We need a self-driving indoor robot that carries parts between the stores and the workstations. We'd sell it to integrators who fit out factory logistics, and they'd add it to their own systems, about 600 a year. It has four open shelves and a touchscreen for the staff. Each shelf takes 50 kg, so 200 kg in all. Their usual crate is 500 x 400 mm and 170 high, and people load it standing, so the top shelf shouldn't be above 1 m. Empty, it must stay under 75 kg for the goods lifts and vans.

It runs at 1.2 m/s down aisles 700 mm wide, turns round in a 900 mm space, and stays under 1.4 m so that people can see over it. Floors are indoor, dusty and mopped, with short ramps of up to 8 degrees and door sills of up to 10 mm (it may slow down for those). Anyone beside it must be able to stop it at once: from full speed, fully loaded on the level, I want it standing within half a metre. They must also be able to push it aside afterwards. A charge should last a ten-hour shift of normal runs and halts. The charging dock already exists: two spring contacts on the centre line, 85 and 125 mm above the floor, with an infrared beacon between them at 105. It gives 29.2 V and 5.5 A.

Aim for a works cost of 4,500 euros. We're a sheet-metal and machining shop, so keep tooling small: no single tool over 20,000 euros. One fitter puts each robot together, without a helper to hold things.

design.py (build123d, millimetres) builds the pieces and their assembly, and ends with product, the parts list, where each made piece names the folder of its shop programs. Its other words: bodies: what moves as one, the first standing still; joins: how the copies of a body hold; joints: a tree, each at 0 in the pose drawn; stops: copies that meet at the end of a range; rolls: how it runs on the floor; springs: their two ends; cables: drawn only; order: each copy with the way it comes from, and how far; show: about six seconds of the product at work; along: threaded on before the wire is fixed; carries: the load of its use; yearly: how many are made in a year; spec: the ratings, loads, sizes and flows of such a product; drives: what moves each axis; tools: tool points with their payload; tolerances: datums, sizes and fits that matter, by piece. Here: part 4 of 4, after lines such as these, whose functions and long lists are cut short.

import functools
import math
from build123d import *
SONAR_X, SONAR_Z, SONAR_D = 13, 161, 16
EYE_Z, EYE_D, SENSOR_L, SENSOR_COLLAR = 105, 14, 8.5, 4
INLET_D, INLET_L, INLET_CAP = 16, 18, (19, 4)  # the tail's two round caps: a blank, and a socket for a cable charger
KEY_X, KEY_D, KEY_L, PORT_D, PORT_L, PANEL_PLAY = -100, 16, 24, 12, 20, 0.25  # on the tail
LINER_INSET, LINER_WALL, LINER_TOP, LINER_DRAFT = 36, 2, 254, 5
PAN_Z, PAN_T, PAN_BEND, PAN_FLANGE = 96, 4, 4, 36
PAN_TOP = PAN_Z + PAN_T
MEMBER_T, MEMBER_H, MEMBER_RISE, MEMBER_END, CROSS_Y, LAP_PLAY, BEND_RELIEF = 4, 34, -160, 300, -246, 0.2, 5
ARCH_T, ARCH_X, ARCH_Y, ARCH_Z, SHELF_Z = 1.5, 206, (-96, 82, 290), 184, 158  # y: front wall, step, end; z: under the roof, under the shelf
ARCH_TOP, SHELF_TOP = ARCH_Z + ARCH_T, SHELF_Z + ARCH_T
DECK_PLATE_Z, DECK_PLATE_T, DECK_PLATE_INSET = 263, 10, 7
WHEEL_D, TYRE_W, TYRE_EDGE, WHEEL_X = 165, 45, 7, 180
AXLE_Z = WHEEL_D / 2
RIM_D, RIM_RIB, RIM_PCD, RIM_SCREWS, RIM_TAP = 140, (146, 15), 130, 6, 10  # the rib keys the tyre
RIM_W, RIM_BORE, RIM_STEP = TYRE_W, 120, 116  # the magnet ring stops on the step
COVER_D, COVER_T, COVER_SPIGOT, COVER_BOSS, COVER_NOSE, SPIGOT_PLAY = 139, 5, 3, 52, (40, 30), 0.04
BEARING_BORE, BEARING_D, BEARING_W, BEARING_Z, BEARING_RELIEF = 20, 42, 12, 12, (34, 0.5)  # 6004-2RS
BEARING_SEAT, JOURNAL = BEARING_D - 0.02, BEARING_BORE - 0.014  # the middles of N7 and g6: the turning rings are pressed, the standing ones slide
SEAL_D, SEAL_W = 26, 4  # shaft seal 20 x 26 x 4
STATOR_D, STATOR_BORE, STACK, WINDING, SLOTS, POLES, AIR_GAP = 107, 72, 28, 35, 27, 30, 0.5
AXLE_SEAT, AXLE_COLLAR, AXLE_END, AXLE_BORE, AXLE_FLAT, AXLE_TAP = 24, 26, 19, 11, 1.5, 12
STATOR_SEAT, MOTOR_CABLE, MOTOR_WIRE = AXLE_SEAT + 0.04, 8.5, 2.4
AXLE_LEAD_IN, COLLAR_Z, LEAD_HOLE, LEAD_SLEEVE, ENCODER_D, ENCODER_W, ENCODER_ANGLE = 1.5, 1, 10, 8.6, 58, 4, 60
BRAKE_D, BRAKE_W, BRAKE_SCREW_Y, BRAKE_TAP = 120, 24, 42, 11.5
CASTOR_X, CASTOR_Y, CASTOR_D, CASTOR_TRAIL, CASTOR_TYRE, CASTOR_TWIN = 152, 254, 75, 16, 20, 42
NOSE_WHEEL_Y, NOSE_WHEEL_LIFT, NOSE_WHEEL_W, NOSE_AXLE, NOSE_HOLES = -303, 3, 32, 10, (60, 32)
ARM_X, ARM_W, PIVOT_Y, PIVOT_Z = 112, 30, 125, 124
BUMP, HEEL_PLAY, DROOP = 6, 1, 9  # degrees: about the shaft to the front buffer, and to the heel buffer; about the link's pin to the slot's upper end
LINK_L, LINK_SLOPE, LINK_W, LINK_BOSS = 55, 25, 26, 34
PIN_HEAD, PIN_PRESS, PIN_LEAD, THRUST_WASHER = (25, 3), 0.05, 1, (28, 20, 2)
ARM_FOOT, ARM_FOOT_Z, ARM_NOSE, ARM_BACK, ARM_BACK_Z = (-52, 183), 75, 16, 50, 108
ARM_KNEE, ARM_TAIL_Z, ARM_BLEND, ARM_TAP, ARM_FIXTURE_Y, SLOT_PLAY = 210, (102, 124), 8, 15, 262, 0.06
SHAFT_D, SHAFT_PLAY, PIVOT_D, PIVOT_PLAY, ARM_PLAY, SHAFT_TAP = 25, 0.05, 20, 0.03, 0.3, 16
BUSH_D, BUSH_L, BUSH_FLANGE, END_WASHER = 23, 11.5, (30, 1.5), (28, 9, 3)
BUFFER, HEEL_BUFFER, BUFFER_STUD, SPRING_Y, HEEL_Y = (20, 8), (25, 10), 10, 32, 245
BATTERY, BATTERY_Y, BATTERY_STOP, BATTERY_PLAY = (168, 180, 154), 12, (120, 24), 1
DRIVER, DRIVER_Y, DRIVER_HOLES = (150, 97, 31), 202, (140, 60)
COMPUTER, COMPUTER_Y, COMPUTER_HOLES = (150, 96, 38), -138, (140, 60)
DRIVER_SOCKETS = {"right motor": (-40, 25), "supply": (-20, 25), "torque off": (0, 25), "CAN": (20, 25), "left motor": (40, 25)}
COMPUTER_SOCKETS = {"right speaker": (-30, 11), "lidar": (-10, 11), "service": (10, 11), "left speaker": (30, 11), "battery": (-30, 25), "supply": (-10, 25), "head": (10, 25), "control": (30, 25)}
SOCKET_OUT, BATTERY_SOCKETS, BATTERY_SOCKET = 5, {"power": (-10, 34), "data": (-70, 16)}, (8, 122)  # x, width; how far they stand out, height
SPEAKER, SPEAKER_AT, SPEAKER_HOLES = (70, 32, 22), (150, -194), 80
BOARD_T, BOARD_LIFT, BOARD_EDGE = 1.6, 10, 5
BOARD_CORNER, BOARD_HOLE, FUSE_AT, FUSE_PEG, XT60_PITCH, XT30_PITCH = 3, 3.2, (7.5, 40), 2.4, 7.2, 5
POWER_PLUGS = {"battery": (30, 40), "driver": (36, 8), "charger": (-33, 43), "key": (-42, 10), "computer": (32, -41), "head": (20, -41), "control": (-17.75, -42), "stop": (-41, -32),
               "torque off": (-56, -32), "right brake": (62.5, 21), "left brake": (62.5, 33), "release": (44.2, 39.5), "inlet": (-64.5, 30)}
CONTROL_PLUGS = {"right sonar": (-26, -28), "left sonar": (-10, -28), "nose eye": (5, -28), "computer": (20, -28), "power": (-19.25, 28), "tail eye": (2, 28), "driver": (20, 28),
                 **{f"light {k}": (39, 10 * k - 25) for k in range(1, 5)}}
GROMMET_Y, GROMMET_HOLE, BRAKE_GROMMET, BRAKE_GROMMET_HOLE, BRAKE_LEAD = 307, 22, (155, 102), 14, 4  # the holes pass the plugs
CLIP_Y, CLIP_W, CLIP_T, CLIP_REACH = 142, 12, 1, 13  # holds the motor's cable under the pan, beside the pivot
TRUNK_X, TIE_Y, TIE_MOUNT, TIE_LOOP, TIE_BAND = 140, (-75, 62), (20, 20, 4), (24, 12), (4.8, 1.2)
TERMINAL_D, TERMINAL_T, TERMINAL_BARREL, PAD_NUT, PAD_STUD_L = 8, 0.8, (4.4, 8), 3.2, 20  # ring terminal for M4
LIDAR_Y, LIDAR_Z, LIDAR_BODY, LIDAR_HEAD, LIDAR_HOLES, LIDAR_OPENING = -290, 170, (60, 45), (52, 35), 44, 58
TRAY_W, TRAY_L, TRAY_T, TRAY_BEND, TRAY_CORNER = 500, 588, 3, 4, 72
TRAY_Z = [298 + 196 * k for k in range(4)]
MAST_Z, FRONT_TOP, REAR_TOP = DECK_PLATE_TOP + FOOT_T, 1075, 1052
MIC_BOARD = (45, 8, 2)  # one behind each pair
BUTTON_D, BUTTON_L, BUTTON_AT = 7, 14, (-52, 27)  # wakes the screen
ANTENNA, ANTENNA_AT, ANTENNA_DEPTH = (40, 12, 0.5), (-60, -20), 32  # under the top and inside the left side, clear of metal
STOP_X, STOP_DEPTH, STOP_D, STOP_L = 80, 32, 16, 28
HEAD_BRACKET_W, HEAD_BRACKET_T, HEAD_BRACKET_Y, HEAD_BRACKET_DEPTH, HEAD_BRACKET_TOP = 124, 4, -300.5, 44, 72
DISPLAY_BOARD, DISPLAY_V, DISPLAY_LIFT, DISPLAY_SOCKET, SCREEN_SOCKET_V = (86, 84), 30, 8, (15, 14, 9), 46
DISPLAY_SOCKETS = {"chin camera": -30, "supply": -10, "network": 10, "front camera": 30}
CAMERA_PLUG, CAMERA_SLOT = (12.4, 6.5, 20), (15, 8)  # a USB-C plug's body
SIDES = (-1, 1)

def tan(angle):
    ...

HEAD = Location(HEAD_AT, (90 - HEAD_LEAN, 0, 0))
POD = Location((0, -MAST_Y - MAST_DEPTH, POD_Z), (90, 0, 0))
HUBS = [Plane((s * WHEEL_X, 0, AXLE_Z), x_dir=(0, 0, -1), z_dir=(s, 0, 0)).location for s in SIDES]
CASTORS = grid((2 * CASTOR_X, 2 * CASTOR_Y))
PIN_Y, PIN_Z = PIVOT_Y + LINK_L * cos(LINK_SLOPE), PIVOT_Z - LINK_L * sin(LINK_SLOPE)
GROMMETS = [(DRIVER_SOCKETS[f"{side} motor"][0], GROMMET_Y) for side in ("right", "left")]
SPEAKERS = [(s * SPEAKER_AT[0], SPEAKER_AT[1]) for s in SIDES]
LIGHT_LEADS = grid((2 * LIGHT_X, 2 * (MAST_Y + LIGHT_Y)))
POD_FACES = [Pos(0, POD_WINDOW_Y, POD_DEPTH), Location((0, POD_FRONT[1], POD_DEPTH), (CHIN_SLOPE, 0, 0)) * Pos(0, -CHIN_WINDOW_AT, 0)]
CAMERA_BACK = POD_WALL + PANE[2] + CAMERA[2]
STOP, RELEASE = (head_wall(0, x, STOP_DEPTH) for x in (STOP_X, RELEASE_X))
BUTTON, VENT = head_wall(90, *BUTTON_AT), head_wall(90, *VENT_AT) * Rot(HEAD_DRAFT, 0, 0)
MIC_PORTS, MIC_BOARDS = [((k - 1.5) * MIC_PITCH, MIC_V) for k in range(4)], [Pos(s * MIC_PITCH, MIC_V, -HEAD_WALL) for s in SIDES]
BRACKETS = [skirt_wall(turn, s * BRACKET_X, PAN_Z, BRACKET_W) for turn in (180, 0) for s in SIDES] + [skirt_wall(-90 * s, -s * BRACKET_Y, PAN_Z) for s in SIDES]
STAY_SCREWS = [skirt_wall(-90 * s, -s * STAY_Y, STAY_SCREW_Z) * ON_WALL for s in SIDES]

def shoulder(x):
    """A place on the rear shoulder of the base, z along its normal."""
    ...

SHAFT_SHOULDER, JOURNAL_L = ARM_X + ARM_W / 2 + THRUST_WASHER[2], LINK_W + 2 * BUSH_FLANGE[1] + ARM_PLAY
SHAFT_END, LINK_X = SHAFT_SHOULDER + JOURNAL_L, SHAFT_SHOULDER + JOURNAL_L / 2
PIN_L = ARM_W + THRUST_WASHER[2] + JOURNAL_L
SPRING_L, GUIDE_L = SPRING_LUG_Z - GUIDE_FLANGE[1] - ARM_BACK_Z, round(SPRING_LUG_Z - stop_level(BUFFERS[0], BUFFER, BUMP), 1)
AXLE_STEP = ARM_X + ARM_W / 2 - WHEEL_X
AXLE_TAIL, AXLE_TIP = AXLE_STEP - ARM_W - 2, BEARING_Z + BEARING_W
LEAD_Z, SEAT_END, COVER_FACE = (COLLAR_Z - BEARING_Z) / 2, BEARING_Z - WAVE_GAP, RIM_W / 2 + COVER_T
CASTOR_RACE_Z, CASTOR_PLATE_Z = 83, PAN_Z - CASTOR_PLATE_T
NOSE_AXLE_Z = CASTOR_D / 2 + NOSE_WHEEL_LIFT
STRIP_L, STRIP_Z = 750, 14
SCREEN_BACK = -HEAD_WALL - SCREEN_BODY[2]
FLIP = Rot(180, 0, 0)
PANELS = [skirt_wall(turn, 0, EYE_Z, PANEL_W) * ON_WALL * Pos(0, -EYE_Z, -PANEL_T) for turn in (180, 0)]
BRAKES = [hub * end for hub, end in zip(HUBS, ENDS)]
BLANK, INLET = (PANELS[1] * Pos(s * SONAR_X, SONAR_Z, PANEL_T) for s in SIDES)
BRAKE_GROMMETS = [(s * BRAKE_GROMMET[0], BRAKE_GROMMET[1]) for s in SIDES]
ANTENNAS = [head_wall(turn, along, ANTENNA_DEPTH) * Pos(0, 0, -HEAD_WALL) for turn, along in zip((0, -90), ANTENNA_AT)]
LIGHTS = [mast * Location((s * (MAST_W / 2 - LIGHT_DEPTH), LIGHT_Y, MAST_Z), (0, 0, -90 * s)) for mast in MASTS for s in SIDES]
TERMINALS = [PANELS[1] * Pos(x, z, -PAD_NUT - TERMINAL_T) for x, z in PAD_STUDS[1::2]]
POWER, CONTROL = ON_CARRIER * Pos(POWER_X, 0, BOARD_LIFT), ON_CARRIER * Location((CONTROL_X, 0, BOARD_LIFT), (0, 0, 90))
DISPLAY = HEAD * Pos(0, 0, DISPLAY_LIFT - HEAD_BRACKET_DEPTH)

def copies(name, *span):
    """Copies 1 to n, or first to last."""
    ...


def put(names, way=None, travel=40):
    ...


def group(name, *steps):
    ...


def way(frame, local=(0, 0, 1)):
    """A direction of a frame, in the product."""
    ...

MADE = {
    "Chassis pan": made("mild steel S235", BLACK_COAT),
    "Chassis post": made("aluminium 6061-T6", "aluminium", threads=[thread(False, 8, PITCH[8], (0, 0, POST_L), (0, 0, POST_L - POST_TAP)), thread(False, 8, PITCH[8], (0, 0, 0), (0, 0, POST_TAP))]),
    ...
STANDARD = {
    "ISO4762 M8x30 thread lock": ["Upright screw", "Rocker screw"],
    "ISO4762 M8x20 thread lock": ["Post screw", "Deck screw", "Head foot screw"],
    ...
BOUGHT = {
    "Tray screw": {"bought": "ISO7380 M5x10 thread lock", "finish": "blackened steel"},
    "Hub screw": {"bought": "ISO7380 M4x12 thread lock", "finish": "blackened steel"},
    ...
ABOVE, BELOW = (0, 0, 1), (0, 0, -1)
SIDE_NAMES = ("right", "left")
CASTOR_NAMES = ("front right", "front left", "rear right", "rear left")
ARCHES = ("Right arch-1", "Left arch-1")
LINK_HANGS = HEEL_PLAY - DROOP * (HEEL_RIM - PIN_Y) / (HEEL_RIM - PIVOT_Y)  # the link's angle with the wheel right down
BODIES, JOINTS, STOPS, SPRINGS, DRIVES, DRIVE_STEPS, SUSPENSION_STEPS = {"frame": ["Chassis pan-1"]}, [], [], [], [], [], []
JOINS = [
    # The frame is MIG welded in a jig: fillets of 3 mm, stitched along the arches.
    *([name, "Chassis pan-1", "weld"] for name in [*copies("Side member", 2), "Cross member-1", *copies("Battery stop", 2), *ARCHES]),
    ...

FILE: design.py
for k, (s, side) in enumerate(zip(SIDES, SIDE_NAMES), 1):
    outer, inner, out, inward = 2 * k - 1, 2 * k, (s, 0, 0), (-s, 0, 0)
    castor, seat_nuts, seat_screws = [f"Castor {part}-{k + 2}" for part in ("plate", "body", "wheels")], copies("Castor nut", 12 + outer, 12 + inner), copies("Castor screw", 12 + outer, 12 + inner)
    bushes, pin_end = copies("Pivot bush", 4 * k - 3, 4 * k), [f"Pivot washer-{k + 2}", f"Pivot screw-{k + 2}"]
    BODIES[f"{side} link"] = [f"Guide link-{k}", *bushes]
    BODIES[f"{side} arm"] = [*(f"{name}-{k}" for name in ("Swing arm", "Axle cap", "Axle", "Lead sleeve", "Cable seal", "Stator", "Encoder head", "Wave washer", "Brake", "Castor seat")), castor[0], *seat_nuts, *seat_screws,
                             *(f"{name}-{k}" for name in ("Link pin", "Thrust washer", "Buffer", "Heel buffer")), *pin_end,
                             *(f"{name}-{n}" for name in ("Axle cap screw", "Bearing inner ring", "Brake screw", "Rocker screw") for n in (outer, inner))]
    BODIES[f"{side} wheel"] = [*(f"{name}-{k}" for name in ("Rim", "Tyre", "Magnet ring", "Outer cover", "Inner cover", "Hub plug", "Shaft seal", "Encoder ring", "Brake disc")),
                               *copies("Bearing outer ring", outer, inner), *copies("Hub screw", 12 * k - 11, 12 * k)]
    JOINTS += [
        {"name": f"{side} suspension", "type": "hinge", "on": "frame", "moves": f"{side} link", "at": [s * LINK_X, PIVOT_Y, PIVOT_Z], "axis": [1, 0, 0], "range": [-BUMP, HEEL_PLAY], "holds_by": "load"},
        {"name": f"{side} droop", "type": "hinge", "on": f"{side} link", "moves": f"{side} arm", "at": [s * LINK_X, PIN_Y, PIN_Z], "axis": [1, 0, 0], "range": [0, DROOP], "holds_by": "load",
         "after": {f"{side} suspension": LINK_HANGS}},
        {"name": f"{side} wheel", "type": "hinge", "on": f"{side} arm", "moves": f"{side} wheel", "at": [s * WHEEL_X, 0, AXLE_Z], "axis": [1, 0, 0]},
    ]
    # A rocker stands on its two wheels, and leaves 0 only where the floor rises or falls under them.
    STOPS += [{"joint": f"{side} suspension", "at": -BUMP, "between": [f"Buffer-{k}", f"Spring guide-{k}"]}, {"joint": f"{side} suspension", "at": HEEL_PLAY, "between": [f"Heel buffer-{k}", f"Stop lug-{k}"]},
              *({"joint": f"{side} droop", "at": at, "between": [f"Swing arm-{k}", f"Shaft sleeve-{k}"]} for at in (0, DROOP))]
    SPRINGS += [{"copy": f"Wheel spring-{k}", "from": [f"{side} arm", [s * ARM_X, SPRING_Y, ARM_BACK_Z]], "to": ["frame", [s * ARM_X, SPRING_Y, ARM_BACK_Z + SPRING_L]]}]
    DRIVES += [{"joint": f"{side} wheel", "by": [f"Stator-{k}", f"Magnet ring-{k}"], "rated": 10, "peak": 25, "speed": 834, "brake": True}]
    JOINS += [
        *([name, f"Guide link-{k}", "press"] for name in bushes), [f"Link pin-{k}", f"Swing arm-{k}", "press"], *([name, f"Castor seat-{k}", "press"] for name in seat_nuts),
        [f"Bearing outer ring-{outer}", f"Outer cover-{k}", "press"], [f"Bearing outer ring-{inner}", f"Inner cover-{k}", "press"],
        [f"Stator-{k}", f"Axle-{k}", "press"], [f"Lead sleeve-{k}", f"Axle-{k}", "press"], [f"Cable seal-{k}", f"Axle-{k}", "press"], [f"Encoder head-{k}", f"Stator-{k}", "glue"],
        [f"Magnet ring-{k}", f"Rim-{k}", "glue"], [f"Tyre-{k}", f"Rim-{k}", "overmould"], [f"Encoder ring-{k}", f"Inner cover-{k}", "glue"],
        [f"Hub plug-{k}", f"Outer cover-{k}", "press"], [f"Shaft seal-{k}", f"Inner cover-{k}", "press"],
    ]
    DRIVE_STEPS += [
        group(f"{side} stator", put(f"Stator-{k}"), put(f"Encoder head-{k}", inward)),
        group(f"{side} inner cover", put(f"Inner cover-{k}"), put([f"Bearing inner ring-{inner}", f"Bearing outer ring-{inner}"], out), put(f"Shaft seal-{k}", inward), put(f"Encoder ring-{k}", out)),
        group(f"{side} outer cover", put(f"Outer cover-{k}"), put([f"Bearing inner ring-{outer}", f"Bearing outer ring-{outer}"], inward)),
        group(f"{side} rotor", put(f"Rim-{k}"), put(f"Tyre-{k}", out, 50), put(f"Magnet ring-{k}", out), put(f"@{side} outer cover", out), put(copies("Hub screw", 12 * k - 11, 12 * k - 6), out)),
        group(f"{side} drive", put(f"Axle-{k}"), put(f"Lead sleeve-{k}", BELOW), put(f"Cable seal-{k}", inward), put(f"@{side} stator", out, 50), put(f"Wave washer-{k}", out), put(f"@{side} inner cover", inward, 80),
              put(f"@{side} rotor", out, 60), put(copies("Hub screw", 12 * k - 5, 12 * k), inward), put(f"Hub plug-{k}", out), put([f"Brake-{k}", f"Brake disc-{k}"], inward, 65)),
        group(f"{side} seat", put(f"Castor seat-{k}"), put(seat_nuts, ABOVE), put(castor, BELOW), put(seat_screws, BELOW, 100)),
        group(f"{side} link", put(f"Guide link-{k}"), put(bushes[:2], (-1, 0, 0)), put(bushes[2:], (1, 0, 0))),
        group(f"{side} rocker", put(f"Swing arm-{k}"), put(f"Link pin-{k}", inward, 70), put([f"Buffer-{k}", f"Heel buffer-{k}"], ABOVE, 60),
              put(f"Thrust washer-{k}", out), put(f"@{side} link", out), *(put(name, out) for name in pin_end),
              put(f"@{side} seat", BELOW), put(copies("Rocker screw", outer, inner), BELOW, 120), put(f"@{side} drive", BELOW, 150),
              put(f"Axle cap-{k}", BELOW, 80), put(copies("Axle cap screw", outer, inner), BELOW, 80), put(copies("Brake screw", outer, inner), inward, 50)),
    ]
    # The spring goes in tied down to 55, and is cut free once the rocker stands under it.
    SUSPENSION_STEPS += [put(f"Shaft sleeve-{k}", out, 130), put(f"Spring guide-{k}", BELOW, 100), put(f"Wheel spring-{k}", BELOW, 100),
                         put(f"@{side} rocker", out, 130), put(f"Pivot washer-{k}", out, 90), put(f"Pivot screw-{k}", out, 100)]
for k, ((x, y), name, carrier) in enumerate(zip(CASTORS, CASTOR_NAMES, ("frame", "frame", "right arm", "left arm")), 1):
    BODIES[f"{name} castor"], BODIES[f"{name} castor wheels"] = [f"Castor body-{k}"], [f"Castor wheels-{k}"]
    JOINTS += [
        {"name": f"{name} swivel", "type": "hinge", "on": carrier, "moves": f"{name} castor", "at": [x, y, CASTOR_RACE_Z], "axis": [0, 0, 1]},
        {"name": f"{name} roll", "type": "hinge", "on": f"{name} castor", "moves": f"{name} castor wheels", "at": [x, y - CASTOR_TRAIL, CASTOR_D / 2], "axis": [1, 0, 0]},
    ]
BODIES["nose wheel"] = ["Nose wheel-1"]
JOINTS += [{"name": "nose wheel", "type": "hinge", "on": "frame", "moves": "nose wheel", "at": [0, NOSE_WHEEL_Y, NOSE_AXLE_Z], "axis": [1, 0, 0]}]

FORWARD, BACK = (0, -1, 0), (0, 1, 0)
FACE, BEHIND, TAIL, INSIDE = way(HEAD), way(HEAD, BELOW), way(PANELS[1]), way(PANELS[1], BELOW)
ORDER = [
    *DRIVE_STEPS,
    group("weldment", put("Chassis pan-1"), put("Cross member-1", ABOVE), put(copies("Battery stop", 2), ABOVE), put(copies("Side member", 2), ABOVE),
          *(put([f"Stop lug-{k}", f"Spring lug-{k}"], (s, 0, 0)) for k, s in enumerate(SIDES, 1)), put(list(ARCHES), ABOVE, 100)),
    put("@weldment"), put(copies("Castor nut", 12), ABOVE), put(copies("Arch nut", 8), BELOW, 100), put(copies("Arch nut", 9, 10), ABOVE),
    put([*copies("Grommet", 2), *copies("Brake grommet", 2), *copies("Loom tie", 4)], ABOVE),
    *(put([f"Castor plate-{k}", f"Castor body-{k}", f"Castor wheels-{k}"], BELOW) for k in (1, 2)), put(["Nose fork-1", "Nose wheel-1"], BELOW), put(copies("Castor screw", 12), BELOW, 100),
    put("Pivot shaft-1", (1, 0, 0), 380), put("Shaft keeper-1", BACK, 20), put(copies("Keeper screw", 2), (-1, 0, 0)),
    *SUSPENSION_STEPS, put(copies("Cable clip", 2), BELOW), put(copies("Clip screw", 2), BELOW),
    put(["Motor driver-1", "Navigation computer-1", *copies("Speaker", 2)], ABOVE, 120), put(copies("Unit screw", 12), ABOVE, 120),
    group("lidar", put("Lidar seat-1"), put("Lidar-1", ABOVE), put(copies("Lidar screw", 4), BELOW, 80)), put("@lidar", ABOVE, 120), put(copies("Seat screw", 4), ABOVE, 160),
    put(copies("Chassis post", 6), ABOVE, 120), put(copies("Post screw", 6), BELOW, 100),
    group("top", put("Top plate-1"), put(copies("Shell nut", 6), BELOW)), put("@top", ABOVE, 70), put(copies("Slot post", 6), ABOVE),
    group("shell", put("Base shoulder-1"), *(step for part, lock, x in (("Key switch-1", "Key switch nut-1", KEY_X), ("Service socket-1", "Socket nut-1", 0)) for step in (put(part, way(shoulder(x))), put(lock, way(shoulder(x), BELOW), 30)))),
    put("@shell", ABOVE, 90), put("Slot liner-1", ABOVE, 50), put(copies("Shell screw", 6), ABOVE, 50),
    group("nose panel", put("End panel-1"), put([*copies("Ultrasonic sensor", 2), "Docking sensor-1"], way(PANELS[0], BELOW))),
    *(group(f"pad {k}", put(f"Charging pad-{k}"), put(copies("Pad stud", 2 * k - 1, 2 * k), TAIL)) for k in (1, 2)),
    group("tail panel", put("End panel-2"), put("Docking sensor-2", INSIDE), put("@pad 1", TAIL), put("@pad 2", TAIL),
          put(copies("Terminal nut", 2), INSIDE), put(copies("Ring terminal", 2), INSIDE), put(copies("Pad nut", 4), INSIDE),
          put("Charging socket-1", TAIL), put("Tail nut-1", INSIDE), put("Blanking plug-1", TAIL), put("Tail nut-2", INSIDE)),
    *(group(f"stay {k}", put(f"Skirt stay-{k}"), put(f"Stay nut-{k}", way(at, BELOW))) for k, at in enumerate(STAY_SCREWS, 1)),
    group("skirt", put("Base skirt-1"), put("@nose panel", way(PANELS[0], BELOW)), put("@tail panel", INSIDE), *(put(f"Skirt bracket-{k}", way(at, FORWARD)) for k, at in enumerate(BRACKETS, 1)),
          *(step for k, at in enumerate(STAY_SCREWS, 1) for step in (put(f"@stay {k}", way(at, BELOW)), put(f"Stay screw-{k}", way(at))))),
    put("@skirt", BELOW, 190), put(copies("Skirt screw", 8), BELOW, 160),
    *(group(f"{end} mast", put(f"{end.title()} upright-1"), *(put(f"Light strip-{n}", way(LIGHTS[n - 1], BACK)) for n in (2 * k - 1, 2 * k)), put(copies(f"{end.title()} diffuser", 2), ABOVE, 810)) for k, end in enumerate(("front", "rear"), 1)),
    group("rack", put("Deck plate-1"), put("Deck cover-1", ABOVE), put(copies("Deck cover screw", 4), ABOVE), put(copies("Mast foot", 2), ABOVE), put("@front mast", ABOVE), put("@rear mast", ABOVE), put(copies("Upright screw", 8), BELOW)),
    put("@rack", ABOVE), put(copies("Deck screw", 6), ABOVE),
    group("boards", put("Board carrier-1"), put(copies("Board standoff", 8), BELOW), put(["Power board-1", "Control board-1"], ABOVE), put(copies("Board screw", 8), ABOVE)),
    put("@boards", ABOVE, 130), put(copies("Carrier screw", 4), ABOVE, 130), put("Battery-1", ABOVE, 190),
    *(step for k in (1, 2) for step in (group(f"strap {k}", put(f"Battery strap-{k}"), put(f"Strap pad-{k}", BELOW, 120)), put(f"@strap {k}", ABOVE, 190))), put(copies("Strap screw", 4), ABOVE, 190),
    put("Hatch lid-1", ABOVE), put(copies("Lid screw", 4), ABOVE),
    *(step for k in range(4) for step in (put(f"Tray-{k + 1}", (1, 0, 0), 400), put(copies("Tray shim", 2 * k + 1, 2 * k + 2), ABOVE), put(copies("Tray screw", 8 * k + 1, 8 * k + 4), BACK), put(copies("Tray screw", 8 * k + 5, 8 * k + 8), FORWARD))),
    put("Rear cap-1", ABOVE), put(copies("Cap grub screw", 2), FORWARD),
    group("cameras", put("Camera bracket-1"), *(step for k, face in enumerate(POD_FACES, 1) for step in (put(f"Camera-{k}", way(POD * face)), put(copies("Camera screw", 2 * k - 1, 2 * k), way(POD * face, BELOW), 10)))),
    group("pod", put("Camera pod-1"), put("Camera window-1", BACK), put("Camera window-2", BACK), put("@cameras", BACK), put(copies("Camera bracket screw", 2), BACK)),
    put("Camera grommet-1", FORWARD), put("@pod", FORWARD), put(copies("Pod screw", 2), BACK, 60), put(copies("Hole plug", 2), BACK),
    group("head frame", put("Head bracket-1"), put(copies("Display standoff", 4), BEHIND), put("Head grommet-1", ABOVE, 20)),
    group("head", put("Head back-1"), put("@head frame", FACE, 80), put(copies("Head bracket screw", 4), FACE), put("Stop button-1", way(HEAD * STOP)), put("Stop button nut-1", way(HEAD * STOP, BELOW), 30),
          put("Release button-1", way(HEAD * RELEASE)), put("Release button nut-1", way(HEAD * RELEASE, BELOW), 30),
          put("Screen button-1", way(HEAD * BUTTON)), put("Screen button nut-1", way(HEAD * BUTTON, BELOW), 15), *(put(f"Antenna-{k}", way(HEAD * at, BELOW), 10) for k, at in enumerate(ANTENNAS, 1))),
    put("@head", ABOVE), put(copies("Head foot screw", 2), ABOVE, 30), put("Display computer-1", FACE), put(copies("Display screw", 4), FACE),
    group("face", put("Head bezel-1"), put(copies("Microphone board", 2), BEHIND), put("Touchscreen-1", BEHIND), put(copies("Screen screw", 4), BEHIND)),
    put("@face", FACE), put(copies("Head screw", 5), BEHIND, 55),
]


# ---- Harness
CABLE_BEND, PLUG_RUN = 3.5, 22  # bend radius in diameters; straight run behind a plug
TRUNK_Y, LANE_PITCH = 78, 5.5  # the looms lie on the arches' roofs, four cables side by side, and rise to the boards behind this
CROSSING_Y, DUCT_Z, RISER_Y, RISER_PITCH, CAMERA_RISER = -135, 262, -319, 8, (3, -328)  # up through the liner, along the deck plate's slot, up the front upright
LIGHT_DUCT_Z, LIGHT_DROP_X = (LINER_TOP + DECK_PLATE_Z) / 2, (40, 117)
MOTOR_LOOP_Z, MOTOR_SWING_Z = 70, 76  # under the pan: the turn up to the driver; the bend that swings with the rocker
BUTTON_TAG, BUTTON_BRIDGE = Pos(0, -4.5), (32, -16)  # the lead from button to button passes between the screen and the heat sink
RED, GREY, BLUE = "red plastic", "grey plastic", "blue plastic"


def cable(d, *corners, finish="black rubber", ends_on="frame", count=0, bend=CABLE_BEND):
    """A cable along straight runs with round bends; its last count points move with ends_on."""
    corners = [Vector(c.position if isinstance(c, Location) else c) for c in corners]
    ways = [(b - a).normalized() for a, b in zip(corners, corners[1:])]
    points = [(corners[0], ways[0])]
    for corner, before, after in zip(corners[1:], ways, ways[1:]):
        reach = bend * d * tan(before.get_angle(after) / 2)
        points += [(corner - before * reach, before), (corner + after * reach, after)] if reach > 0.5 else [(corner, after)]
    points += [(corners[-1], ways[-1])]
    return {"d": d, "finish": finish, "through": [[ends_on if k >= len(points) - count else "frame", [round(v, 2) for v in p], [round(v, 4) for v in w]] for k, (p, w) in enumerate(points)]}


def from_plug(board, x, y, z):
    """Up from a plug on a board to the height z."""
    foot = (board * Pos(x, y, BOARD_T)).position
    return [foot, (foot.X, foot.Y, z)]


def from_power(name, z, pin=0.0):
    return from_plug(POWER, POWER_PLUGS[name][0] + pin, POWER_PLUGS[name][1], z)


def from_control(name, z):
    return from_plug(CONTROL, *CONTROL_PLUGS[name], z)


def from_socket(face_y, side, socket, z=None, run=PLUG_RUN, pin=0.0):
    """Out of a unit's socket, then up to the height z."""
    x, y, level = socket[0] + pin, face_y + side * SOCKET_OUT, PAN_TOP + socket[1]
    return [(x, y, level), (x, y + side * run, level), *[(x, y + side * run, z)] * bool(z)]


def from_driver(name, z, pin=0.0, run=PLUG_RUN + 16):
    return from_socket(DRIVER_Y + DRIVER[1] / 2, 1, DRIVER_SOCKETS[name], z, run, pin)


def from_computer(name, z=None, run=PLUG_RUN):
    return from_socket(COMPUTER_Y - COMPUTER[1] / 2, -1, COMPUTER_SOCKETS[name], z, run)


def from_back(frame, depth, run=PLUG_RUN):
    """Out of the back of a switch, sensor or camera."""
    return [frame * Pos(0, 0, -depth), frame * Pos(0, 0, -depth - run)]


def from_display(name):
    mouth = DISPLAY * Location((DISPLAY_SOCKETS[name], DISPLAY_V - DISPLAY_BOARD[1] / 2, BOARD_T + DISPLAY_SOCKET[2] / 2), (-90, 0, 0))
    return from_back(mouth, 0, 18)


def back(corners):
    return corners[::-1]


def lane_z(lane):
    return ARCH_TOP + TIE_MOUNT[2] + 3 + LANE_PITCH * (lane // 4)


def trunk(side, lane, front, rear, z):
    """Rearward along an arch, then up to the height z."""
    x = side * (TRUNK_X + LANE_PITCH * (lane % 4 - 1.5))
    return [(x, front, lane_z(lane)), (x, TRUNK_Y, lane_z(lane)), (x, rear, z)]


def computer_trunk(name, side, lane, front, rear, z, run=PLUG_RUN):
    """From a socket of the computer, between the posts and along an arch."""
    return [*from_computer(name, lane_z(lane), run), (COMPUTER_SOCKETS[name][0], front, lane_z(lane)), *trunk(side, lane, front, rear, z)]


def from_eye(panel, z):
    """Up from the side of a docking sensor's collar to the height z."""
    return [panel * Pos(0, y, -SENSOR_COLLAR / 2) for y in (EYE_Z + EYE_D / 2 + 1.5, z)]


def riser(x, z, y=CROSSING_Y, layer=0):
    """From the base at the height z up into the head."""
    duct, upright_y = DUCT_Z + layer * LANE_PITCH, RISER_Y + layer * LANE_PITCH
    return [(x, y, z), (x, y, duct), (x, upright_y, duct), (x, upright_y, FRONT_TOP + 16)]


def light_lead(k, lane, z):
    """From a strip's foot through the deck, over the liner and down the hatch."""
    (x, y), s = LIGHT_LEADS[k], SIDES[k % 2]
    over = [(x, lane), (s * LIGHT_DROP_X[0], lane)] if y < 0 else [(s * LIGHT_DROP_X[1], y - 18), (s * LIGHT_DROP_X[1], lane)]
    along = trunk(1, 6 - k, -100, 226 - 16 * k, 211)
    inside = [(along[0][0], lane, z), *along] if y < 0 else []
    return cable(2.5, (x - 3.3 * s, y, MAST_Z + STRIP_Z), *((*p, LIGHT_DUCT_Z) for p in [(x, y), *over]), (*over[-1], z), *inside, *back(from_control(f"light {(2, 1, 3, 4)[k]}", 211 if inside else z)))


# Supply rails
#   Pack: the battery, 25.6 V, through the power board's 30 A fuse; two 4 mm2 wires and XT60 plugs. Its charge gauge reports to the navigation computer on RS-485.
#   Drives: the pack through the power board's 30 A relay to the servo driver; 16 A rated, 28 A for seconds; two 4 mm2 wires.
#     A second relay first charges this rail through 10 ohm; the control board reads it, closes the main relay at 90 %, and sees a welded contact.
#   Brakes: the drives' rail through a 3 A fuse and a third relay; 2 A to lift both, then 0.5 A; one cable a side, through the arch.
#   Release: the pack through a 3 A fuse, the release button and a diode to the brakes, ahead of key, stop button and relays; two cores up the front upright.
#   Logic: the pack through a 5 A fuse and the key switch to the converter, 2 A.
#   12 V, 5 A: the converter; to the navigation computer with the lidar (1.4 A), the head (1.1 A) and the control board with the lights (0.8 A).
#   5 V and 3.3 V, 0.1 A: the control board's regulators; to its chips and the four near sensors.
#   Charge: the two tail pads, or a cable charger in the tail's socket, 29.2 V 5.5 A; each through its own 10 A fuse and blocking diodes to the pack.
# Plugs on the power board, one series a circuit: XT60 pack and drives (opposite sexes), XT30 charge, VH 12 V, Mini-Fit key, Micro-Fit brakes, XA release (2 ways) and stop (4), PH torque off, XH signals.
# Plugs on the control board: XA CAN, PH the computer's serial line, XH lights (2 ways), docking sensors (3), sonars (4) and power board (9). Like plugs have like pins.
# Motors: one channel of the servo driver each, 10 A rated and 25 A peak; one cable a side, of three 1.5 mm2 phases, the Hall lead and the encoder's lead,
#   through a grommet, a clip beside the pivot and the hollow axle.
# Stop button: its first contact breaks the coils of all three relays, its second the driver's safe-torque-off input, which the control board reads too;
#   four cores up the front upright. With the button, the key or a flat pack the brakes close. They also close at each halt.
# Release button: while it is held, its NO contact lifts both brakes for pushing, and its NC contact, in series with the stop button's second, takes the torque off.
#   The computer shuts down at 5 % of charge, which leaves hours of release; a pack that has cut itself off is fed through the tail's socket.
# Control board: CAN to the servo driver, a serial line to the navigation computer, one cable to each ultrasonic sensor, docking sensor and light strip.
# Navigation computer: the lidar and the head on Ethernet, the service socket on USB, two speakers.
# Display computer: two cameras on USB, the touchscreen, its button, two microphone boards and two antennas.
BATTERY_FACE, BATTERY_LEVEL, DATA_X = BATTERY_Y + BATTERY[1] / 2 + BATTERY_SOCKET[0], PAN_TOP + BATTERY_SOCKET[1], BATTERY_SOCKETS["data"][0]
PAD_LEADS = [tuple((at * Pos(0, TERMINAL_D + TERMINAL_BARREL[1], TERMINAL_T / 2)).position) for at in TERMINALS]
CABLES = [
    cable(4, *from_back(shoulder(KEY_X), KEY_L), *back(from_power("key", 206))),
    cable(5, *computer_trunk("supply", -1, 2, -140, 112, 211), *back(from_power("computer", 211))),
    cable(4, *computer_trunk("battery", -1, 3, -148, 128, 204), (DATA_X, 128, BATTERY_LEVEL), (DATA_X, BATTERY_FACE, BATTERY_LEVEL), finish=GREY),
    cable(5, *from_power("head", 204), *back(trunk(-1, 0, -92, 118, 204)), *riser(-RISER_PITCH, lane_z(0), -92), *back(from_display("supply"))),
    cable(4, *from_power("stop", 198), *back(trunk(-1, 1, -100, 136, 198)), *riser(RISER_PITCH, lane_z(1), -100), *back(from_back(HEAD * STOP, STOP_L, 50)), finish="yellow plastic"),
    cable(4, *from_power("release", 198), (12, 112, 198), (-90, 112, 198), *back(trunk(-1, 7, -100, 96, 211)), *riser(0, lane_z(7), -100, 1), *back(from_back(HEAD * RELEASE, STOP_L, 50)), finish=RED),
    cable(3, *from_back(HEAD * STOP * BUTTON_TAG, STOP_L, 30), *(HEAD * Pos(x, *BUTTON_BRIDGE) for x in (45, -45)), *back(from_back(HEAD * RELEASE * BUTTON_TAG, STOP_L, 30)), finish="yellow plastic"),
    cable(5, *from_back(INLET, INLET_L, 26), (-SONAR_X, 310, 213), *back(from_power("inlet", 213))),
    cable(3, *from_power("torque off", 198), (-116, 180, 190), (-116, 248, 172), (0, 248, 172), *back(from_driver("torque off", 172)), finish="yellow plastic"),
    cable(5, *from_power("control", 211), *back(from_control("power", 211))),
    cable(3, PAD_LEADS[0], (*PAD_LEADS[0][:2], 114), (-50, 315, 114), (-50, 315, 198), (-50, 258, 198), *back(from_power("charger", 198, -XT30_PITCH / 2))),
    cable(3, PAD_LEADS[1], (*PAD_LEADS[1][:2], 156), (-42, 315, 156), (-42, 315, 204), (-42, 256, 204), *back(from_power("charger", 204, XT30_PITCH / 2)), finish=RED),
    cable(4, *from_driver("CAN", 200), *back(from_control("driver", 200)), finish=GREY),
    cable(4, *computer_trunk("control", 1, 1, -148, 198, 200), *back(from_control("computer", 200)), finish=GREY),
    cable(4, *computer_trunk("service", 1, 0, -140, 250, lane_z(0), 38), (100, 305, 185), *back(from_back(shoulder(0), PORT_L)), finish=GREY),
    cable(5, *from_computer("head", 175), *riser(0, 175), *back(from_display("network")), finish=BLUE),
    cable(5, *from_computer("lidar", 190, 46), (COMPUTER_SOCKETS["lidar"][0], LIDAR_Y + LIDAR_BODY[0] / 2, 190), finish=BLUE),
    cable(3, *from_back(PANELS[0] * Pos(-SONAR_X, SONAR_Z), SENSOR_COLLAR, 97), *trunk(1, 2, -205, 152, 201), *back(from_control("right sonar", 201)), finish=GREY),
    cable(3, *from_back(PANELS[0] * Pos(SONAR_X, SONAR_Z), SENSOR_COLLAR, 90), *trunk(1, 3, -215, 168, 202), *back(from_control("left sonar", 202)), finish=GREY),
    cable(3, *from_eye(PANELS[0], 145), (0, -254, 145), *trunk(1, 4, -230, 183, 211), *back(from_control("nose eye", 211)), finish=GREY),
    cable(3, *from_eye(PANELS[1], 140), (33, 315, 140), (33, 315, 208), (33, 205, 215), *back(from_control("tail eye", 215)), finish=GREY),
    *(light_lead(k, lane, z) for k, (lane, z) in enumerate(((-162, 206), (-150, 206), (244, 232), (244, 225)))),
    cable(3, *(HEAD * Pos(x, SCREEN_SOCKET_V, w) for x, w in ((62, SCREEN_BACK), *((x, DISPLAY_LIFT - HEAD_BRACKET_DEPTH + BOARD_T + DISPLAY_SOCKET[2] / 2) for x in (62, DISPLAY_BOARD[0] / 2)))), finish=GREY),
    cable(2, *from_back(HEAD * BUTTON, BUTTON_L), DISPLAY * Pos(-60, 5, 8), DISPLAY * Pos(-40, 5, BOARD_T + 1), finish=GREY),
    *(cable(2, *from_back(HEAD * at, MIC_BOARD[2], 14), *back(from_back(DISPLAY * Pos(s * 27, 58, BOARD_T) * FLIP, 0, 10)), finish=GREY) for s, at in zip(SIDES, MIC_BOARDS)),
    cable(1.2, *from_back(HEAD * ANTENNAS[0], ANTENNA[2], 30), DISPLAY * Pos(-40, 50, BOARD_T + 0.6), finish=GREY),
    cable(1.2, *from_back(HEAD * ANTENNAS[1], ANTENNA[2], 10), DISPLAY * Pos(100, 16, 14), DISPLAY * Pos(60, 16, 14), DISPLAY * Pos(40, 16, BOARD_T + 0.6), finish=GREY),
]
for face, s, name, run in zip(POD_FACES, (1, -1), ("front camera", "chin camera"), (11.5, 5)):
    CABLES += [cable(3, *from_back(POD * face * Pos(s * CAMERA_RISER[0], 0), CAMERA_BACK + CAMERA_PLUG[2], run), (s * CAMERA_RISER[0], CAMERA_RISER[1], FRONT_TOP + 12), *back(from_display(name)))]
for s, finish in ((1, RED), (-1, "black rubber")):
    x, z, plug = BATTERY_SOCKETS["power"][0] - 4 * s, BATTERY_LEVEL + 3 * s, -s * XT60_PITCH / 2
    CABLES += [
        cable(4.5, (x, BATTERY_FACE, z), *back(from_power("battery", z, plug)), finish=finish),
        cable(4.5, *from_power("driver", 210, plug), (11 - 4 * s, 232, 210), *back(from_driver("supply", 208, -4 * s)), finish=finish),
    ]
for s, side, hub, brake, (x, y), (gx, gy), speaker in zip(SIDES, SIDE_NAMES, HUBS, BRAKES, GROMMETS, BRAKE_GROMMETS, SPEAKERS):
    arm, terminal, clip_z, split_z = f"{side} arm", (speaker[0], speaker[1] - SPEAKER[1] / 2, PAN_TOP + SPEAKER[2] / 2), PAN_Z - CLIP_T - MOTOR_CABLE / 2, LEAD_Z - 14
    CABLES += [
        cable(MOTOR_CABLE, *from_driver(f"{side} motor", MOTOR_LOOP_Z, run=y - DRIVER_Y - DRIVER[1] / 2 - SOCKET_OUT), (x, y - 54, MOTOR_LOOP_Z), (x, CLIP_Y + 28, clip_z), (x, CLIP_Y - 28, clip_z), (x, 60, MOTOR_SWING_Z), (x, 0, MOTOR_SWING_Z),
              hub * Pos(0, 0, AXLE_TAIL - 8), hub * Pos(0, 0, split_z), ends_on=arm, count=7, bend=3.1),
        *(cable(MOTOR_WIRE, *(hub * Pos(r, v, z) for r, z in ((u, split_z), (u, LEAD_Z - u), (STATOR_BORE / 2, LEAD_Z - u))), finish=finish, ends_on=arm, count=4)
          for u, v, finish in ((-1.1, -2.5, "yellow plastic"), (-1.1, 0, "green plastic"), (-1.1, 2.5, BLUE), (1.1, -1.25, GREY))),
        cable(2, *(hub * Pos(r, 1.25, z) for r, z in ((1.1, split_z), (1.1, LEAD_Z - 1.1), (24, LEAD_Z - 1.1))), hub * Rot(0, 0, ENCODER_ANGLE) * Pos(ENCODER_D / 2 + 0.5, 0, LEAD_Z), finish=GREY, ends_on=arm, count=6),
        cable(BRAKE_LEAD, *from_power(f"{side} brake", 204), (29 + 5 * s, 160, 204), (29 + 5 * s, 116, 186), (gx, gy, 186), (gx, gy, AXLE_Z), (s * 138, 72, AXLE_Z),
              brake * Pos(0, BRAKE_D / 2, AXLE_STEP + 11), ends_on=arm, count=3),
        cable(3, *from_computer(f"{side} speaker", 142, 36), *((terminal[0], terminal[1] - 17, z) for z in (142, terminal[2])), terminal),
    ]

SWIVELS = [f"{name} swivel" for name in CASTOR_NAMES]
product = {
    "name": "Four-tray factory delivery robot (AGV), 200 kg",
    "yearly": 600,
    "pieces": {
        **{name: {"folder": name.lower().replace(" ", "_"), **piece} for name, piece in MADE.items()},
        **{name: {"bought": standard} for standard, names in STANDARD.items() for name in names},
        **BOUGHT,
    },
    "bodies": BODIES,
    "joins": JOINS,
    "joints": JOINTS,
    "stops": STOPS,
    "springs": SPRINGS,
    "drives": DRIVES,
    "rolls": {"along": list(FORWARD), "wheels": [*([f"{side} wheel", f"Tyre-{k}"] for k, side in enumerate(SIDE_NAMES, 1)), *([f"{name} roll", f"Castor wheels-{k}"] for k, name in enumerate(CASTOR_NAMES, 1))]},
    # With 200 kg a short 8 degree ramp takes 17 N m a wheel to climb, 20 to start on, and 15 of each brake to hold: a friction of 0.36, or 0.5 with the load 100 forward.
    # The brakes stop it from 1.2 m/s in 0.35 m on the level; down that ramp in 1 m at a friction of 0.6, and 1.7 m at 0.5. Sills of 10, a ramp's foot and the way down are taken at 0.3 m/s.
    "tools": [{"on": f"Tray-{k}", "at": [0, 0, z + TRAY_T], "payload_kg": 50} for k, z in enumerate(TRAY_Z, 1)],
    "carries": [{"on": [name], "newtons": 490} for name in copies("Tray", 4)],
    "cables": CABLES,
    "order": ORDER,

    "tolerances": {
        "Axle": {"general": "ISO 2768-mK", "datums": [[0, AXLE_COLLAR / 2 - 1, -BEARING_Z], [0, JOURNAL / 2, -BEARING_Z - BEARING_W / 2]],
                 "features": [*({"at": [0, JOURNAL / 2, s * (BEARING_Z + BEARING_W / 2)], "size": "js6", "ra": 0.4} for s in SIDES), {"at": [0, STATOR_SEAT / 2, BEARING_Z / 2], "size": "js6"},
                              {"at": [0, AXLE_END / 2, AXLE_STEP - ARM_W / 2], "size": "h8"}, {"at": [0, AXLE_SEAT / 2 - 1, SEAT_END], "place": 0.05}]},
        "Rim": {"general": "ISO 2768-mK", "datums": [[0, RIM_PCD / 2, RIM_W / 2], [0, RIM_BORE / 2, 0]],
                "features": [{"at": [0, RIM_BORE / 2, 0], "size": "H7"}, {"at": [0, RIM_STEP / 2, 2 - RIM_W / 2], "size": "H7", "position": 0.04}, {"at": [0, RIM_PCD / 2, -RIM_W / 2], "place": 0.05}]},
        **{name: {"general": "ISO 2768-mK", "datums": [[0, RIM_PCD / 2, RIM_W / 2], spigot],
                  "features": [{"at": [0, BEARING_SEAT / 2, BEARING_Z + BEARING_W / 2], "size": "JS7", "position": 0.05, "ra": 0.8}, {"at": spigot, "size": "js7"},
                               {"at": [0, SEAL_D / 2, COVER_FACE], "size": "H8"}, {"at": [0, BEARING_D / 2 - 2, AXLE_TIP], "place": 0.05}]}
           for name, spigot in ((name, [0, (bore - SPIGOT_PLAY) / 2, (RIM_W - COVER_SPIGOT) / 2]) for name, bore in (("Outer cover", RIM_BORE), ("Inner cover", RIM_STEP)))},
        "Swing arm": {"general": "ISO 2768-mK", "datums": [[ARM_W / 2, ARM_BACK, PIN_Z], [0, PIN_Y, PIN_Z + PIVOT_D / 2]],
                      "features": [{"at": [0, PIN_Y, PIN_Z + PIVOT_D / 2], "size": "H7", "ra": 1.6}, {"at": [0, 0, AXLE_Z + (AXLE_END + SLOT_PLAY) / 2], "size": "JS9"}, {"at": [-ARM_W / 2, ARM_BACK, PIN_Z], "place": 0.05}]},
        "Guide link": {"general": "ISO 2768-mK", "datums": [[LINK_L / 2, 0, LINK_W / 2], [0, BUSH_D / 2, 0]],
                       "features": [{"at": [0, BUSH_D / 2, 0], "size": "H7", "ra": 1.6}, {"at": [LINK_L, BUSH_D / 2, 0], "size": "H7", "position": 0.1, "ra": 1.6}, {"at": [LINK_L / 2, 0, -LINK_W / 2], "place": 0.05}]},
        "Link pin": {"general": "ISO 2768-mK", "datums": [[0, PIN_HEAD[0] / 2 - 1, 0], [0, (PIVOT_D + PIN_PRESS) / 2, ARM_W / 2]],
                     "features": [{"at": [0, (PIVOT_D + PIN_PRESS) / 2, ARM_W / 2], "size": "js6"}, {"at": [0, (PIVOT_D - PIVOT_PLAY) / 2, PIN_L - JOURNAL_L / 2], "size": "js7", "ra": 0.4}, {"at": [0, PIVOT_D / 3, PIN_L], "place": 0.05}]},
        "Pivot shaft": {"general": "ISO 2768-mK", "datums": [[0, SHAFT_D / 2 - 1.5, SHAFT_SHOULDER], [0, (SHAFT_D - SHAFT_PLAY) / 2, 0]],
                        "features": [{"at": [0, (SHAFT_D - SHAFT_PLAY) / 2, 0], "size": "js7"}, *({"at": [0, (PIVOT_D - PIVOT_PLAY) / 2, s * LINK_X], "size": "js7", "ra": 0.4} for s in SIDES)]},
        "Side member": {"general": "ISO 2768-mK", "datums": [[0, SHELF_Z, 0]], "features": [{"at": [PIVOT_Y, PIVOT_Z + SHAFT_D / 2, MEMBER_T / 2], "size": "H8"}]},
    },
    "show": [
        {"light": True, "seconds": 0.4},
        {"move": {"roll": -300}, "seconds": 1.3},
        {"move": {name: 180 for name in SWIVELS}, "seconds": 0.7},
        {"move": {"roll": 800}, "seconds": 3.6},
    ],
    # 75 W and ten hours are the mean of a shift with halts; rolling laden without a halt takes 110 W and lasts 7.3 hours
    "spec": {"size": [500, 740, 1240], "grams": 60000, "volts": 25.6, "watts": 75, "run_hours": 10},
}
